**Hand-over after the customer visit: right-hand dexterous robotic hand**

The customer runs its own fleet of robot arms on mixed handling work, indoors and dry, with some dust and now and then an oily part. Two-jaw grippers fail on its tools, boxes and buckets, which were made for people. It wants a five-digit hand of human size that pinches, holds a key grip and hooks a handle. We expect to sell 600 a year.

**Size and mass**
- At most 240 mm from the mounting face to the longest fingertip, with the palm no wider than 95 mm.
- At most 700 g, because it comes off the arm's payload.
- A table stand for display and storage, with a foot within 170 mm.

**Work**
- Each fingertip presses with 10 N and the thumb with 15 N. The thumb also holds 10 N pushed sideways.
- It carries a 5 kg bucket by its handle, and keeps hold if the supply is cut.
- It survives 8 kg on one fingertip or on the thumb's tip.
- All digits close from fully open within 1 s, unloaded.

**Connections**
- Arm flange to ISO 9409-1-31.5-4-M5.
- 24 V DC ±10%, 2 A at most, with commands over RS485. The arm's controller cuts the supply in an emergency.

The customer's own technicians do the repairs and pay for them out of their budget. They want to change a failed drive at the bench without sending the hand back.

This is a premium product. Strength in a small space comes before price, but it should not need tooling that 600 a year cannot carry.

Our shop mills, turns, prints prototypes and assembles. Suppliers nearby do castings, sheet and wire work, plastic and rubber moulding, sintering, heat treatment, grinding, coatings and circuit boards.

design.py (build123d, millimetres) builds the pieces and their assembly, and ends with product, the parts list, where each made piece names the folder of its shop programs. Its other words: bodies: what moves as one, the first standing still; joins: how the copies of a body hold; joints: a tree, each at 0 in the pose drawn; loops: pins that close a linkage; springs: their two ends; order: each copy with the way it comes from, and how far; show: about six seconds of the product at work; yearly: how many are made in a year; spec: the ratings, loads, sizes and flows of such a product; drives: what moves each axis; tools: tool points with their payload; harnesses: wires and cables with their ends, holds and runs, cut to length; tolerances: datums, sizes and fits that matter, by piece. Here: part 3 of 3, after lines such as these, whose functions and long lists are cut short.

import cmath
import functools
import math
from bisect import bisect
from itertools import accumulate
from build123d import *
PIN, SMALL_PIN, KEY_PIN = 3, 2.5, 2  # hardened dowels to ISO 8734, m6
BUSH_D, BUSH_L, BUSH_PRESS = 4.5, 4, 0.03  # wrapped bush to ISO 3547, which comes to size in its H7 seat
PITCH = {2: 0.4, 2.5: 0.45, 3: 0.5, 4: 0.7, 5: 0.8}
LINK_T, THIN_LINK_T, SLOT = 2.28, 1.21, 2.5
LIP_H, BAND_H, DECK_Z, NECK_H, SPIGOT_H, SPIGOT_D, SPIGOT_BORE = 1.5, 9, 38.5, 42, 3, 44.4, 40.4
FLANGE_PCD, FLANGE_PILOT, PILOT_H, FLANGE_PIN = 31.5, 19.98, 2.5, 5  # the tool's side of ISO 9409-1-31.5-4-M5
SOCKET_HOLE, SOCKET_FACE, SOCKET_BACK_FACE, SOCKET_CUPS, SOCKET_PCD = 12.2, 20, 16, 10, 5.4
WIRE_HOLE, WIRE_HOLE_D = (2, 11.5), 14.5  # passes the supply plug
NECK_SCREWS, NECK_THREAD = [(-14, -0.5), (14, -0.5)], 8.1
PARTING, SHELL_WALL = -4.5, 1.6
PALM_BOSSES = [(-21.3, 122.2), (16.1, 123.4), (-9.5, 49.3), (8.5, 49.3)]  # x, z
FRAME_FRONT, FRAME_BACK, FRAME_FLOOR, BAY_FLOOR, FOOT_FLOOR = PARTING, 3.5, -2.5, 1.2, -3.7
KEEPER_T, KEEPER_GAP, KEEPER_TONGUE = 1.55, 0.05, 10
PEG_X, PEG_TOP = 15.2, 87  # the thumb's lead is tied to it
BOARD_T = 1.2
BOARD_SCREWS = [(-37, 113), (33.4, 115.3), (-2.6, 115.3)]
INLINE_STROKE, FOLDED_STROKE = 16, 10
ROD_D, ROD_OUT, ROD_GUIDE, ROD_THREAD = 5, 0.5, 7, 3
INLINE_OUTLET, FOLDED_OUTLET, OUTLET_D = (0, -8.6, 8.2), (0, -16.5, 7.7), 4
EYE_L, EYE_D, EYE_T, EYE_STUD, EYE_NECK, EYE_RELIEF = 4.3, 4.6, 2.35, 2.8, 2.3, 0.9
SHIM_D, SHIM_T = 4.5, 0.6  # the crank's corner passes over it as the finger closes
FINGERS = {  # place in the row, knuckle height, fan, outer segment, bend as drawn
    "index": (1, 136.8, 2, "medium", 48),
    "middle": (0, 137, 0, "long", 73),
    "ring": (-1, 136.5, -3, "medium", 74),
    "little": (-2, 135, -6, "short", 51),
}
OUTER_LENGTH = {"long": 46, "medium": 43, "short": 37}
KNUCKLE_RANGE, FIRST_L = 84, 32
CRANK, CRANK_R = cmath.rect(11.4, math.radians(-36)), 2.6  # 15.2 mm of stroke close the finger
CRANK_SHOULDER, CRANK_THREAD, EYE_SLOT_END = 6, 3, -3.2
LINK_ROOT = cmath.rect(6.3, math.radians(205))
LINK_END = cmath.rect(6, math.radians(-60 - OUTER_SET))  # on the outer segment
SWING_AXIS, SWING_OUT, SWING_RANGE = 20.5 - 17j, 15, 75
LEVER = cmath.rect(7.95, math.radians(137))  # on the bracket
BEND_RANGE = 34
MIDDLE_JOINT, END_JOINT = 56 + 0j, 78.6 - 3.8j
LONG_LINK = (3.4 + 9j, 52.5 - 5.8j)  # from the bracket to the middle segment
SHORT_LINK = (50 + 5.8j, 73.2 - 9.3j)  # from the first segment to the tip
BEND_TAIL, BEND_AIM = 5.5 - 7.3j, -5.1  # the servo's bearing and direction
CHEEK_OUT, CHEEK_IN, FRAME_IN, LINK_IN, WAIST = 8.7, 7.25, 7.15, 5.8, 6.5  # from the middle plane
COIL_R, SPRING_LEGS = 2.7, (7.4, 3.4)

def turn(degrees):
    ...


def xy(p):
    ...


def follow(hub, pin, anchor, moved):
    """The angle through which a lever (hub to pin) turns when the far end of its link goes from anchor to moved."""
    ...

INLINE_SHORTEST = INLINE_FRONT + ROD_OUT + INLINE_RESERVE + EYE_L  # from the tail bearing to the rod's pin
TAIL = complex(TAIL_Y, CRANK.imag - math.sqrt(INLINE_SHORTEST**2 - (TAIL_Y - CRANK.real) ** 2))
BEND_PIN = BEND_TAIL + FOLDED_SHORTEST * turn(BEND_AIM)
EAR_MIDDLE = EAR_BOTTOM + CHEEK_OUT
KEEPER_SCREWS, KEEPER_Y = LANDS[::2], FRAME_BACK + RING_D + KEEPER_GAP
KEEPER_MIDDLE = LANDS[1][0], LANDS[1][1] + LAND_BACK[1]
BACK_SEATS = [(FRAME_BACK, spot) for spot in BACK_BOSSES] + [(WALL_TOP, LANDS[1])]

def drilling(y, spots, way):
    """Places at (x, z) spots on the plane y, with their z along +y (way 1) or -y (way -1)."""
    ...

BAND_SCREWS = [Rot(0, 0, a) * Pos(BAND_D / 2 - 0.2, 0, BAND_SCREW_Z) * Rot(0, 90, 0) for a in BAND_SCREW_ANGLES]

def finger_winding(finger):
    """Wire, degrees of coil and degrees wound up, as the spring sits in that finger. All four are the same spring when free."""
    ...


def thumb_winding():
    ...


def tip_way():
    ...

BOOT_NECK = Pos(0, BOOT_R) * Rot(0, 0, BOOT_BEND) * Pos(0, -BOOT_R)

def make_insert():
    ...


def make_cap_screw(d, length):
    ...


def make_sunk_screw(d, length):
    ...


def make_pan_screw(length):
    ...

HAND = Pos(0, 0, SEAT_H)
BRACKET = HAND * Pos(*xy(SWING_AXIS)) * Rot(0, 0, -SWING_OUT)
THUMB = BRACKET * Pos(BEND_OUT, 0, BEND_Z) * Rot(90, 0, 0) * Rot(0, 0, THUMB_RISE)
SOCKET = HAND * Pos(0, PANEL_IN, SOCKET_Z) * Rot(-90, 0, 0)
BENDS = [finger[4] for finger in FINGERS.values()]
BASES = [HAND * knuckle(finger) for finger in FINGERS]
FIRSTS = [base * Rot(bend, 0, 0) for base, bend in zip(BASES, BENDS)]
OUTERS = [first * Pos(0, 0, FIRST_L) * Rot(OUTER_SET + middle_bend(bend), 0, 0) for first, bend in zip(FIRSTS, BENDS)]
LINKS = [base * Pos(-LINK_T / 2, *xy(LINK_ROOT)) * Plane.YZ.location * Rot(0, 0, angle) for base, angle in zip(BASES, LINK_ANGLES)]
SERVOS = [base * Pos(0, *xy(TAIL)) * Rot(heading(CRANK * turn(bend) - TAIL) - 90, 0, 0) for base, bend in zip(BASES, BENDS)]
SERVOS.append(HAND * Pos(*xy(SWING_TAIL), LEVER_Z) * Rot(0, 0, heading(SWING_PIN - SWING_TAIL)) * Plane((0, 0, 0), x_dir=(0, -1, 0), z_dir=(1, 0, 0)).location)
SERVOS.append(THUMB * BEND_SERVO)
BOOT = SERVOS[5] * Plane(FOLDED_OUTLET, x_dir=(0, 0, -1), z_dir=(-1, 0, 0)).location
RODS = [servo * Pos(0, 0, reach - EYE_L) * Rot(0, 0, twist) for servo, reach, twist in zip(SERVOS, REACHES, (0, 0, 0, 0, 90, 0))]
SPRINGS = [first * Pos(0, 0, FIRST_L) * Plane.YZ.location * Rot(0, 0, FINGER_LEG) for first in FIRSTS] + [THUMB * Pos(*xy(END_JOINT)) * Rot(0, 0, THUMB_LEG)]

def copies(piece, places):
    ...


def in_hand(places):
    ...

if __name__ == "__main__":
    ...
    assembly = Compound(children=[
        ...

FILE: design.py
        *copies(make_sunk_screw(2.5, 8), in_hand(BAND_SCREWS)),  # Flange screw, thread lock
        *copies(make_cap_screw(4, 10), in_hand(Pos(x, y, DECK_Z) * Rot(180, 0, 0) for x, y in NECK_SCREWS)),  # Neck screw, thread lock
        *copies(make_pan_screw(5), in_hand(drilling(FRAME_FLOOR - BOARD_T, BOARD_SCREWS, -1))),  # Board screw
        *copies(make_cap_screw(2, 6), in_hand(drilling(y + SHELL_WALL, [spot], 1)[0] for y, spot in BACK_SEATS)),  # Back shell screw
        *copies(make_cap_screw(2, 12), in_hand(drilling(FRAME_BACK, PALM_BOSSES, 1))),  # Palm shell screw
        *copies(make_insert(), in_hand(drilling(PARTING, PALM_BOSSES, 1))),  # Insert
    ])


# ---- The product
def at(place, x=0.0, y=0.0, z=0.0):
    return [round(v, 4) for v in (place * Pos(x, y, z)).position]


def way(place, x, y, z):
    return [round(v, 6) for v in ((place * Pos(x, y, z)).position - place.position).normalized()]


def named(piece, *numbers):
    return [f"{piece}-{n}" for n in numbers]

def put(names, direction=None, travel=25):
    step = {"put": [names] if isinstance(names, str) else names}
    return step | ({"from": direction, "travel": travel} if direction else {})


def hinge(name, on, moves, point, axis, span=None):
    return {"name": name, "type": "hinge", "on": on, "moves": moves, "at": point, "axis": axis} | ({"range": span} if span else {})


def thread(male, d, pitch, end):
    return [{"male": male, "d": d, "pitch": pitch, "from": [0, 0, 0], "to": [0, 0, end]}]


def dowel(d, length):
    return {"bought": f"hardened dowel pin ISO 8734 {d} m6 x {length}", "material": "hardened steel", "finish": "steel"}


def drive(joint, n, arm, servo):
    """What servo n gives at a joint through that lever arm; toward the ends of the range the torque is up to 35% less"""
    working, stall, speed = servo
    rating = {"rated": round(working * arm / 1000, 2), "peak": round(stall * arm / 1000, 2), "speed": round(math.degrees(speed / arm))}
    return {"joint": joint, "by": [CASES[n], PUSH_RODS[n]], **rating, "brake": False}  # the screw holds its stall force without power


def made(folder, material, finish, **more):
    return {"folder": folder, "material": material, "finish": finish, **more}


PALE, WHITE, BLACK, STEEL = "#f1f2f4 anodised", "#f4f5f7 plastic", "#1d1a17 rubber", "stainless steel"
SOFT_ALLOY, HARD_ALLOY, RUBBER, SPRING_WIRE = "aluminium 6061-T6", "aluminium 7075-T6", "rubber NBR", "spring steel"
INLINE_RATING, FOLDED_RATING = (70, 100, 18), (105, 150, 13)  # N working, N stalled, mm/s without load
SERVO = "micro linear servo actuator {}, 8 V 2 A peak, {} mm stroke, {} N, {} N stall, {} mm/s: {}"
INSIDE = "coreless motor, planetary gearbox, self-locking lead screw, absolute position encoder, force sensor and driver"
INLINE = SERVO.format("LAF16", INLINE_STROKE, *INLINE_RATING, INSIDE)
FOLDED = SERVO.format("LASF10", FOLDED_STROKE, *FOLDED_RATING, INSIDE)
CRANK_ARM = (abs(CRANK * turn(KNUCKLE_RANGE) - TAIL) - INLINE_SHORTEST) / math.radians(KNUCKLE_RANGE)  # the mean over the range
BUSH = f"wrapped plain bush ISO 3547 {PIN} x {BUSH_D} x {BUSH_L}, steel back, lined with bronze and PTFE"
SHOULDER_SCREW = f"precision shoulder screw {SMALL_PIN} x {CRANK_SHOULDER}, M2, hexagon socket, hardened and ground"
GX12 = "GX aviation connector, 12 mm panel socket, 4 pins, 125 V, 5 A"
GX12_NUT = "panel nut M12x1 of the GX12 socket"
ROD_THREADS = thread(False, 3, PITCH[3], -ROD_THREAD)
BACKWARD, FORWARD, ABOVE, BELOW = [0, 1, 0], [0, -1, 0], [0, 0, 1], [0, 0, -1]
NEAR, FAR = way(THUMB, 0, 0, 1), way(THUMB, 0, 0, -1)

CASES = named("Inline servo", 1, 2, 3, 4) + named("Folded servo", 1, 2)
PUSH_RODS = named("Inline servo rod", 1, 2, 3, 4) + named("Folded servo rod", 1, 2)
BEARINGS = named("Inline servo bearing", 1, 2, 3, 4) + named("Folded servo bearing", 1, 2)
COILS = ["Finger spring half bent-1", *named("Finger spring closed", 1, 2), "Finger spring half bent-2", "Thumb spring-1"]
AXES = [*FINGERS, "swing", "bend"]

bodies, joins, joints, loops, drives, tools, groups, fitting = {"palm": ["Palm frame-1"]}, [], [], [], [], [], [], {}

for n, (finger, (_, _, _, size, bend)) in enumerate(FINGERS.items(), 1):
    base, first, outer = BASES[n - 1], FIRSTS[n - 1], OUTERS[n - 1]
    right, left = way(base, 1, 0, 0), way(base, -1, 0, 0)
    k = [f[3] for f in FINGERS.values()][:n].count(size)
    foot, near, far, tip, link = f"Knuckle base-{n}", f"First finger segment-{n}", f"Outer finger segment {size}-{k}", f"Fingertip {size}-{k}", f"Finger link-{n}"
    pad, spring_pin, crank_screw, key = f"Finger root pad-{n}", f"Cross pin-{n}", f"Crank screw, thread lock-{n}", f"Knuckle dowel-{n}"
    bushes, pins, small_pins = named("Bush", *range(4 * n - 3, 4 * n + 1)), named("Joint pin", 2 * n - 1, 2 * n), named("Link pin", 2 * n - 1, 2 * n)
    bodies |= {
        f"{finger} first segment": [near, pad, spring_pin, crank_screw, *pins, COILS[n - 1]],
        f"{finger} outer segment": [far, tip, small_pins[1], *bushes[2:]],
        f"{finger} link": [link],
    }
    joins += [[pad, near, "glue"], [tip, far, "glue"]]
    pressed = {foot: [*bushes[:2], small_pins[0], key], far: [*bushes[2:], small_pins[1]], near: [*pins, spring_pin]}
    joins += [[part, host, "press"] for host, parts in pressed.items() for part in parts]
    joints += [
        hinge(f"{finger} knuckle", "palm", f"{finger} first segment", at(base), right, [-bend, KNUCKLE_RANGE - bend]),
        hinge(f"{finger} middle joint", f"{finger} first segment", f"{finger} outer segment", at(outer), right),
        hinge(f"{finger} link pivot", "palm", f"{finger} link", at(base, 0, *xy(LINK_ROOT)), right),
    ]
    loops.append({"between": [f"{finger} link", f"{finger} outer segment"], "at": at(outer, 0, *xy(LINK_END)), "axis": right})
    drives.append(drive(f"{finger} knuckle", n - 1, CRANK_ARM, INLINE_RATING))  # stalled: 10 to 13 N at a bent finger's tip, 8 to 9 N at a straight one
    tools.append({"on": tip, "at": at(outer, 0, -6.2, 12), "payload_kg": 1.25})  # the hand's rated load: a 5 kg handle in the crooks of four fingers
    groups += [
        {"group": f"{finger} outer", "steps": [
            put(far), put(COILS[n - 1], way(outer, 0, 0, -1), 12), put(bushes[2], left, 8), put(bushes[3], right, 8),
            put(link, way(LINKS[n - 1], -1, 0, 0)), put(small_pins[1], right, 14), put(tip, way(outer, 0, *xy(tip_way()))),
        ]},
        {"group": f"{finger} base", "steps": [put(foot), put(bushes[0], left, 8), put(bushes[1], right, 8), put(key, BACKWARD, 12)]},
        {"group": f"{finger} finger", "steps": [  # a hook holds the spring's leg aside while its pin goes in
            put(f"@{finger} outer"), put(f"@{finger} base", way(base, 0, 0, -1)), put(small_pins[0], right, 14),
            put(near, way(first, 0, 1, 0)), put([*pins, spring_pin], right, 18), put(pad, way(first, 0, -1, 0), 6.5),
        ]},
    ]
    fitting[finger] = [  # in service a crank screw comes out over its neighbours, with its finger half bent and theirs closed
        put(f"@{finger} finger", FORWARD, 30),
        put(named("Knuckle screw, thread lock", 2 * n - 1, 2 * n), BACKWARD),
        put(f"@{finger} servo", BACKWARD),
        put(crank_screw, right, 14),
    ]

PIN_SCREWS = named("Pin screw, thread lock", *range(1, 7))
bodies |= {
    "thumb bracket": ["Swing bracket-1", *named("Bush", 17, 18, 19, 20), "Anchor pin-1", "Link pin-11"],
    "thumb first segment": [
        "Thumb frame front-1", "Thumb frame back-1", "Thumb sleeve-1", "Thumb screw, thread lock-1", "Cross pin-5", *named("Bush", 21, 22),
        *named("Thumb pin", 2, 3), *PIN_SCREWS[1:3], BEARINGS[5],
    ],
    "thumb middle segment": [
        "Thumb cheek front-1", "Thumb cheek back-1", "Thumb middle pad-1", "Thumb screw, thread lock-2", "Link pin-10", "Rod pin screw, thread lock-1",
        *named("Thumb pin", 4, 5), "Thumb end pin-1", *PIN_SCREWS[3:], "Cross pin-6", COILS[4],
    ],
    "thumb tip": ["Thumb tip core-1", "Thumb tip cover-1", "Link pin-9", *named("Bush", 23, 24)],
    "thumb back link": ["Thumb long link-1"],
    "thumb front link": ["Thumb long link-2"],
    "thumb short link": ["Thumb short link-1"],
}
joins += [[part, host, "press"] for host, parts in {
    "Swing bracket-1": [*named("Bush", 17, 18, 19, 20), "Anchor pin-1", "Link pin-11"],
    "Thumb frame back-1": ["Bush-21", "Cross pin-5"],
    "Thumb frame front-1": ["Bush-22"],
    "Thumb cheek back-1": ["Cross pin-6"],
    "Thumb tip core-1": ["Bush-23", "Bush-24", "Link pin-9"],
    "Palm shell-1": named("Insert", 1, 2, 3, 4),  # knurled, and pressed in hot
}.items() for part in parts]
joins += [
    ["Palm pad-1", "Palm shell-1", "glue"], ["Thumb middle pad-1", "Thumb cheek front-1", "glue"],
    ["Thumb tip cover-1", "Thumb tip core-1", "glue"], ["Lead boot-1", CASES[5], "glue"], ["Wrist flange-1", "Stand-1", "rests"],
    *([pad, "Palm frame-1", "glue"] for pad in named("Board thermal pad", 1, 2)),  # by their adhesive backs
]
# Thumb and fingers can meet, as a hand's do: the servos' force limits stop them there.
joints += [
    hinge("thumb swing", "palm", "thumb bracket", at(BRACKET, z=EAR_MIDDLE), BELOW, [0, SWING_RANGE]),
    hinge("thumb bend", "thumb bracket", "thumb first segment", at(THUMB), NEAR, [0, BEND_RANGE]),
    hinge("thumb middle joint", "thumb first segment", "thumb middle segment", at(THUMB, *xy(MIDDLE_JOINT)), NEAR),
    hinge("thumb end joint", "thumb middle segment", "thumb tip", at(THUMB, *xy(END_JOINT)), NEAR),
    hinge("thumb short link pivot", "thumb first segment", "thumb short link", at(THUMB, *xy(SHORT_LINK[0])), NEAR),
]
loops.append({"between": ["thumb short link", "thumb tip"], "at": at(THUMB, *xy(SHORT_LINK[1])), "axis": NEAR})
for side, z in (("back", -LINK_IN - THIN_LINK_T / 2), ("front", LINK_IN + THIN_LINK_T / 2)):
    joints.append(hinge(f"thumb {side} link pivot", "thumb bracket", f"thumb {side} link", at(THUMB, *xy(LONG_LINK[0]), z), NEAR))
    loops.append({"between": [f"thumb {side} link", "thumb middle segment"], "at": at(THUMB, *xy(LONG_LINK[1]), z), "axis": NEAR})
BEND_ARM = abs(((BEND_PIN - MIDDLE_JOINT) * turn(-BEND_AIM)).imag) * follow(MIDDLE_JOINT, LONG_LINK[1], LONG_LINK[0], LONG_LINK[0] * turn(-1))
drives += [drive("thumb swing", 4, abs(LEVER), FOLDED_RATING), drive("thumb bend", 5, BEND_ARM, FOLDED_RATING)]  # stalled: 15.5 N at the tip, less friction

# Each servo rocks on its tail bearing, and its rod is pinned to the link that it drives.
CARRIERS = ["palm"] * 5 + ["thumb first segment"]
BEARING_SEATS = ["Palm frame-1"] * 4 + ["Tail seat-1", "Thumb frame back-1"]
DRIVEN = [f"{finger} first segment" for finger in FINGERS] + ["thumb bracket", "thumb middle segment"]
for n, (name, servo, rod) in enumerate(zip(AXES, SERVOS, RODS)):
    eye, shim = f"Rod eye-{n + 1}", f"Eye shim-{n + 1}"
    bodies |= {f"{name} servo": [CASES[n]], f"{name} rod": [PUSH_RODS[n], eye, shim]}
    joins.append([BEARINGS[n], BEARING_SEATS[n], "glue"])  # removable retaining compound takes up the ring's tolerance
    joints.append(hinge(f"{name} servo tail", CARRIERS[n], f"{name} servo", at(servo), way(rod, 1, 0, 0)))  # a ball joint that rocks in one plane
    joints.append({"name": f"{name} stroke", "type": "slide", "on": f"{name} servo", "moves": f"{name} rod", "at": at(rod, z=-12), "axis": way(servo, 0, 0, 1)})
    loops.append({"between": [f"{name} rod", DRIVEN[n]], "at": at(rod, z=EYE_L), "axis": way(rod, 1, 0, 0)})
    groups.append({"group": f"{name} servo", "steps": [put([CASES[n], PUSH_RODS[n], BEARINGS[n]]), *(put(part, way(servo, 0, 0, 1), 8) for part in (shim, eye))]})
bodies["bend servo"].append("Lead boot-1")
groups[-1]["steps"].append(put("Lead boot-1", way(BOOT, 1, 0, 0), 8))  # over the lead, before its plug is crimped on

SPRUNG = [(f"{finger} first segment", f"{finger} outer segment") for finger in FINGERS] + [("thumb middle segment", "thumb tip")]
springs = [
    {"copy": coil, "from": [inner, at(place, COIL_R, -SPRING_LEGS[0])], "to": [outer, at(place * Rot(0, 0, wrap), COIL_R, SPRING_LEGS[1])]}
    for coil, place, (inner, outer), (_, wrap, _) in zip(COILS, SPRINGS, SPRUNG, [*map(finger_winding, FINGERS), thumb_winding()])
]

TIPWARD, ROOTWARD = way(THUMB, *xy(turn(-4)), 0), way(THUMB, *xy(turn(173)), 0)
groups += [
    {"group": "bracket", "steps": [
        put("Swing bracket-1"), put("Bush-17", BELOW, 8), put("Bush-18", ABOVE, 10), put("Bush-19", FAR, 8), put("Bush-20", NEAR, 8),
        put("Anchor pin-1", NEAR), put("Thumb long link-1", FAR, 6), put("Thumb long link-2", NEAR, 6),
    ]},
    {"group": "thumb tip", "steps": [
        put("Thumb tip core-1"), put(COILS[4], ROOTWARD), put("Bush-23", FAR, 8), put("Bush-24", NEAR, 8),
        put("Thumb short link-1", ROOTWARD), put("Link pin-9", NEAR, 14),
    ]},
    {"group": "front frame", "steps": [put("Thumb frame front-1"), put("Bush-22", NEAR, 8)]},
    {"group": "middle segment", "steps": [put("Thumb cheek back-1"), put("Thumb cheek front-1", NEAR), put("Thumb screw, thread lock-2", NEAR)]},
    {"group": "thumb", "steps": [
        put("Thumb frame back-1"), put("Bush-21", FAR, 8), put("Cross pin-5", NEAR, 14), put("@bend servo", NEAR),
        put("@front frame", NEAR), put("Thumb screw, thread lock-1", NEAR), put("Thumb sleeve-1", ROOTWARD, 75),  # stretched on and kept by the pins' heads
        put("@bracket", way(THUMB, *xy(LONG_LINK[0] - LONG_LINK[1]), 0), 65), put("Thumb pin-2", FAR), put(PIN_SCREWS[1], NEAR),
        put("@middle segment", way(THUMB, 1, 0, 0), 40), put(named("Thumb pin", 4, 5), FAR), put(PIN_SCREWS[3:5], NEAR),
        put("Link pin-10", FAR, 14), put("Rod pin screw, thread lock-1", FAR, 8),
        put("@thumb tip", way(THUMB, 1, 0, 0), 45), put("Thumb pin-3", FAR), put(PIN_SCREWS[2], NEAR), put("Cross pin-6", NEAR, 14), put("Thumb middle pad-1", TIPWARD, 45),
        put("Thumb end pin-1", FAR), put(PIN_SCREWS[5], NEAR), put("Thumb tip cover-1", way(THUMB, 1, 0, 0)),
        put("@swing servo", [-1, 0, 0]), put("Link pin-11", ABOVE, 14),
    ]},
]
order = groups + [
    put("Palm frame-1"), put(named("Board thermal pad", 1, 2), FORWARD),
    put("Controller board-1", FORWARD), put(named("Board screw", 1, 2, 3), FORWARD),
    put("Thumb base-1", FORWARD), put(named("Thumb base screw, thread lock", 1, 2), FORWARD),
    *fitting["little"], *fitting["ring"], *fitting["middle"], *fitting["index"],
    put("Tail keeper-1", BACKWARD), put(named("Seat screw, thread lock", 1, 2), BACKWARD),
    put("@thumb", FORWARD, 70), put("Thumb pin-1", BELOW), put(PIN_SCREWS[0], ABOVE, 10),
    put("Tail seat-1", FORWARD), put(named("Seat screw, thread lock", 3, 4), FORWARD),
    put("Wrist neck-1", BELOW), put(named("Neck screw, thread lock", 1, 2), BELOW, 55),
    {"put": ["Wrist socket-1"], "path": [[0, -20, 0], [0, 0, -40]]}, put("Socket nut-1", BACKWARD),
    put("Wrist flange-1", BELOW),
    *[put(f"Flange screw, thread lock-{n}", way(place, 0, 0, 1), 12) for n, place in enumerate(BAND_SCREWS, 1)],
    {"group": "palm cover", "steps": [put("Palm shell-1"), put(named("Insert", 1, 2, 3, 4), BACKWARD, 8), put("Palm pad-1", FORWARD)]},
    {"put": ["@palm cover"], "path": [[0, -18, 0], [-95, 0, 0]]}, put(named("Palm shell screw", 1, 2, 3, 4), BACKWARD),
    put("Back shell-1", BACKWARD, 40), put(named("Back shell screw", 1, 2, 3), BACKWARD, 30),
    put("Stand-1", BELOW, 40),
]


# ---- Wiring
# 24 V, 2 A peak: from the host's supply, which its stop button cuts, through the wrist socket to J1, a 2.5 A fuse and a surge diode.
# 3.3 V, 20 mA: controller and RS485, from a regulator of their own on the 24 V, so that no servo can pull them down.
# 8 V, 5 A, which is all that the 48 W inlet gives: from the converter through a shunt to J2 to J7 (2 A a pin), each behind a resettable 1.1 A fuse.
# Each servo holds its own driver, position encoder and force sensor, and has one lead: 8 V, ground and two serial lines.
# It takes 0.05 A at rest, 0.5 A running, and 2 A for the moment of a start or a stall. Its screw locks itself, so there are no brakes.
# The controller reads the shunt and keeps the rail under 5 A: servos start 10 ms apart (2 + 5 x 0.5 = 4.5 A), and in a grasp
# they stop at touch, squeeze two at a time (2 x 2 + 4 x 0.05 = 4.2 A), and then hold their full force without current.
# The servos are built for the hand without the catalogue's jacket: each lead is four twisted silicone cores, 2.3 across, crimped to length.
# The one that crosses the thumb's two joints has thin-walled high-flex cores in a braid.
def in_palm(*points):
    return [at(HAND, *point) for point in points]


WIRE_Y, SEEN_LEADS = -2.9, {"index": "AWG28 silicone black", "bend": "AWG28 flex black"}
LEAD = [("+8V_{}", "red", 0.5), ("GND", "black", 0.5), ("SERVO_TX", "yellow", 0.01), ("SERVO_RX", "white", 0.01)]
OUTLETS = [(at(servo, *INLINE_OUTLET), way(servo, 0, -1, 0)) for servo in SERVOS[:4]] + [(at(servo, *FOLDED_OUTLET), way(servo, 0, 0, -1)) for servo in SERVOS[4:]]
LEAD_RUNS = [
    [45, *in_palm((23.3, -2.2, 70), (24.2, -1.2, 80), (26.5, -1.2, 94))],
    [34, *in_palm((6.2, WIRE_Y, 71), (5.2, WIRE_Y, 83))],
    [34, *in_palm((-9.2, WIRE_Y, 71), (-9.2, WIRE_Y, 83))],
    [36, *in_palm((-24, WIRE_Y, 70), (-21.4, WIRE_Y, 83))],
    [22, *in_palm((-27, -10, 80.8), (-30.8, -7, 85))],
]
RUNS = [[{"via": ["servo", *run, "plug"], "cover": "twisted"}] for run in LEAD_RUNS]
RUNS.append([  # the thumb's lead is held on both sides of its two joints, and sleeved between
    {"via": ["servo", 3.7, "boot"], "cover": "twisted"},
    {"via": ["boot", 62, *in_palm((26, -17, 77.5), (18, -8, 75), (15, 2, 74.5), (15, 8, 81), (15, 4, 88)), "peg"], "cover": "braid"},
    {"via": ["peg", 19, *in_palm((15.6, -6.4, 92), (16.2, -6.2, 98)), "plug"], "cover": "twisted"},
])
THUMB_HOLDS = {
    "boot": {"by": "Lead boot-1", "at": at(BOOT * BOOT_NECK), "along": way(BOOT * BOOT_NECK, 1, 0, 0)},
    "peg": {"tie": "Palm frame-1", "at": at(HAND, PEG_X, -1, PEG_TOP + 1.3), "along": FORWARD},
}
harnesses = [{
    "name": f"{name.capitalize()} servo lead",
    "after": f"@{name} servo" if n < 4 else "Thumb pin-1",
    "ends": {
        "servo": {"on": CASES[n], "by": "lead", "at": outlet, "out": out},
        "plug": {"board": "Controller board-1", "ref": f"J{n + 2}", "keyed": "any socket serves: each servo answers to its own address"},
    },
    "holds": THUMB_HOLDS if name == "bend" else {},
    "runs": runs,
    "wires": [[net.format(n + 2), f"servo.{pin}", f"plug.{pin}", SEEN_LEADS.get(name, f"AWG28 silicone {colour}"), amps] for pin, (net, colour, amps) in enumerate(LEAD, 1)],
} for n, (name, (outlet, out), runs) in enumerate(zip(AXES, OUTLETS, RUNS))]

SUPPLY = [("+24V", "AWG24 silicone red", 2), ("GND", "AWG24 silicone black", 2), ("A", "AWG28 silicone yellow", 0.05), ("B", "AWG28 silicone green", 0.05)]
SUPPLY_WAY = in_palm((0.5, 3, 27), (1.5, 4, 34), (*WIRE_HOLE, 42), (4.4, 17.5, 50), (3, 18.6, 56))
CUPS = {str(pin): at(SOCKET, *xy(SOCKET_PCD / 2 * turn(90 * pin - 45)), -SOCKET_CUPS) for pin in range(1, 5)}
harnesses.append({
    "name": "Supply and bus",  # soldered to the socket and crimped on the bench; its plug goes up through the deck and along the open back
    "after": "Wrist socket-1",
    "ends": {
        "socket": {"on": "Wrist socket-1", "by": "solder", "at": at(SOCKET, z=-SOCKET_CUPS), "out": FORWARD, "pins": CUPS},
        "plug": {"board": "Controller board-1", "ref": "J1"},
    },
    "holds": {"keeper": {"tie": "Tail keeper-1", "at": at(HAND, KEEPER_MIDDLE[0], KEEPER_Y + KEEPER_T + 1.5, KEEPER_MIDDLE[1] + 6.5), "along": ABOVE}},
    "runs": [{"via": ["socket", 56, *SUPPLY_WAY, "keeper", 46, *in_palm((-1.6, 17.6, 80), (-2.1, 15.8, 95)), "plug"], "cover": "twisted"}],
    "wires": [[net, f"socket.{pin}", f"plug.{pin}", wire, amps] for pin, (net, wire, amps) in enumerate(SUPPLY, 1)],
})

OPEN = {f"{finger} knuckle": -bend for finger, bend in zip(FINGERS, BENDS)}
FIST = {f"{finger} knuckle": KNUCKLE_RANGE - bend for finger, bend in zip(FINGERS, BENDS)}

product = {
    "name": "Dexterous robot hand with six linear servos, on its display stand",
    "yearly": 600,
    "pieces": {
        "Stand": made("stand", "ABS", WHITE),
        "Wrist flange": made("wrist_flange", SOFT_ALLOY, PALE),
        "Wrist neck": made("wrist_neck", SOFT_ALLOY, PALE),
        "Palm frame": made("palm_frame", HARD_ALLOY, PALE),
        "Palm shell": made("palm_shell", "PC-ABS", WHITE),
        "Back shell": made("back_shell", "PC-ABS", WHITE),
        "Palm pad": made("palm_pad", RUBBER, BLACK),
        "Controller board": made("controller_board", "FR4", "green plastic"),
        "Board thermal pad": made("board_thermal_pad", "silicone", "grey rubber"),  # a soft gap filler with ceramic, 3 W/m K, 4 kV
        "Knuckle base": made("knuckle_base", HARD_ALLOY, "aluminium"),
        "First finger segment": made("first_segment", HARD_ALLOY, PALE),
        **{f"Outer finger segment {size}": made(f"outer_segment_{size}", HARD_ALLOY, PALE) for size in OUTER_LENGTH},
        **{f"Fingertip {size}": made(f"fingertip_{size}", RUBBER, BLACK) for size in OUTER_LENGTH},
        "Finger root pad": made("root_pad", RUBBER, BLACK),
        "Finger link": made("finger_link", "stainless steel 304", STEEL),
        "Rod eye": made("rod_eye", "stainless steel 303", STEEL),
        "Tail keeper": made("tail_keeper", SOFT_ALLOY, "aluminium"),
        "Tail seat": made("tail_seat", SOFT_ALLOY, "aluminium"),
        "Thumb base": made("thumb_base", HARD_ALLOY, "aluminium"),
        "Swing bracket": made("swing_bracket", HARD_ALLOY, "#2a2926 anodised"),
        **{f"Thumb frame {side}": made(f"thumb_frame_{side}", HARD_ALLOY, "aluminium") for side in ("front", "back")},
        **{f"Thumb cheek {side}": made(f"thumb_cheek_{side}", HARD_ALLOY, PALE) for side in ("front", "back")},
        "Thumb sleeve": made("thumb_sleeve", RUBBER, BLACK),
        "Lead boot": made("lead_boot", RUBBER, BLACK),
        "Thumb middle pad": made("thumb_middle_pad", RUBBER, BLACK),
        "Thumb tip core": made("thumb_tip_core", HARD_ALLOY, "aluminium"),
        "Thumb tip cover": made("thumb_tip_cover", RUBBER, BLACK),
        "Thumb long link": made("thumb_long_link", "stainless steel 304", STEEL),
        "Thumb short link": made("thumb_short_link", "stainless steel 304", STEEL),
        "Finger spring half bent": made("finger_spring_half_bent", SPRING_WIRE, "steel", flexible=True),
        "Finger spring closed": made("finger_spring_closed", SPRING_WIRE, "steel", flexible=True),
        "Thumb spring": made("thumb_spring", SPRING_WIRE, "steel", flexible=True),
        "Anchor pin": made("anchor_pin", "stainless steel 420", STEEL),
        "Thumb pin": made("thumb_pin", "stainless steel 420", STEEL),
        "Thumb end pin": made("thumb_end_pin", "stainless steel 420", STEEL),
        "Inline servo": {"bought": INLINE, "material": "aluminium", "finish": "aluminium", "grams": 27},
        "Inline servo rod": {"bought": INLINE, "material": "stainless steel", "finish": STEEL, "grams": 3.2, "threads": ROD_THREADS},
        "Inline servo bearing": {"bought": INLINE, "material": "steel", "finish": STEEL, "grams": 1.5},
        "Folded servo": {"bought": FOLDED, "material": "aluminium", "finish": "aluminium", "grams": 28},
        "Folded servo rod": {"bought": FOLDED, "material": "stainless steel", "finish": STEEL, "grams": 2.5, "threads": ROD_THREADS},
        "Folded servo bearing": {"bought": FOLDED, "material": "steel", "finish": STEEL, "grams": 1.5},
        "Wrist socket": {"bought": GX12, "material": "zinc alloy, nickel plated", "finish": "nickel", "grams": 6.2, "threads": thread(True, 12, 1, 9.5)},
        "Socket nut": {"bought": GX12_NUT, "material": "brass, nickel plated", "finish": "nickel", "grams": 1, "threads": thread(False, 12, 1, 2)},
        "Joint pin": dowel(PIN, 14),
        "Link pin": dowel(SMALL_PIN, 8),
        "Cross pin": dowel(SMALL_PIN, 12),
        "Knuckle dowel": dowel(KEY_PIN, 8),
        "Bush": {"bought": BUSH, "material": "steel, bronze and PTFE", "finish": "bronze", "grams": 0.25},
        "Eye shim": {"bought": f"shim washer 3 x {SHIM_D} x {SHIM_T}, from a set in steps of 0.02", "material": "stainless steel", "finish": STEEL},
        "Crank screw, thread lock": {"bought": SHOULDER_SCREW, "material": "hardened steel", "finish": "steel", "threads": thread(True, 2, PITCH[2], -CRANK_THREAD)},
        "Rod pin screw, thread lock": {"bought": "ISO4026 M3x4", "finish": STEEL},
        "Pin screw, thread lock": {"bought": "ISO7045 M2x4", "finish": STEEL},
        "Seat screw, thread lock": {"bought": "ISO4762 M2x8"},
        "Knuckle screw, thread lock": {"bought": "ISO4762 M2.5x6"},  # class 12.9: 8 kg on a fingertip pulls each with 1 kN, under a third of its proof load
        "Thumb screw, thread lock": {"bought": "ISO10642 M2x12", "finish": STEEL},
        "Thumb base screw, thread lock": {"bought": "ISO10642 M2.5x6"},  # class 10.9
        "Flange screw, thread lock": {"bought": "ISO10642 M2.5x8"},
        "Neck screw, thread lock": {"bought": "ISO4762 M4x10"},
        "Board screw": {"bought": "ISO7045 M2x5", "finish": STEEL},
        "Back shell screw": {"bought": "ISO4762 M2x6", "finish": STEEL},
        "Palm shell screw": {"bought": "ISO4762 M2x12", "finish": STEEL},
        "Insert": {"bought": "INSERT M2x4"},
    },
    "bodies": bodies,
    "joins": joins,
    "joints": joints,
    "loops": loops,
    "springs": springs,
    "drives": drives,
    "tools": tools,
    "harnesses": harnesses,
    "order": order,
    "tolerances": {"together": [["Thumb frame front", "Thumb frame back"], ["Thumb cheek front", "Thumb cheek back"]]},
    "show": [
        {"move": OPEN, "seconds": 0.9},
        {"move": {"thumb swing": 70}, "seconds": 0.8},
        {"move": {"thumb bend": 18, "index knuckle": -9}, "seconds": 0.8},  # a pinch
        {"move": {"thumb bend": 0, "thumb swing": 15}, "seconds": 0.7},
        {"move": FIST, "seconds": 0.9},
        {"move": {"thumb bend": 27}, "seconds": 0.9},  # a key grip
        {"move": {joint: 0 for joint in [*FIST, "thumb bend", "thumb swing"]}, "seconds": 1},
    ],
    "spec": {
        "grams": 615 + 102,  # the hand with its leads, and the stand
        "volts": 24,
        "watts": 48,
        "mates": [["Wrist flange-1", f"PCD {FLANGE_PCD}"]],
        # The 8 kg on a fingertip that the structure must survive. An open digit bears it on its shoulder. A bent one leads 700 to 950 N
        # through its rod: crank, eye, knuckle and frame are sized for that, but the servo is only rated to hold its stall force.
        # So a bent digit is rated to hold 10 N at a fingertip, 17 N at the thumb's tip and 10 N across it. Beyond that its force sensor
        # makes the servo give way until the digit lies on its shoulder; that does not protect it from a blow, or without power.
        "loads": [
            {"on": "Outer finger segment long-1", "newtons": 78.5, "way": way(OUTERS[1], 0, 1, 0), "at": at(OUTERS[1], 0, -6, 39)},
            {"on": "Thumb tip core-1", "newtons": 78.5, "way": way(THUMB, 0, -1, 0), "at": at(THUMB, 94, -2.5)},
        ],
    },
}
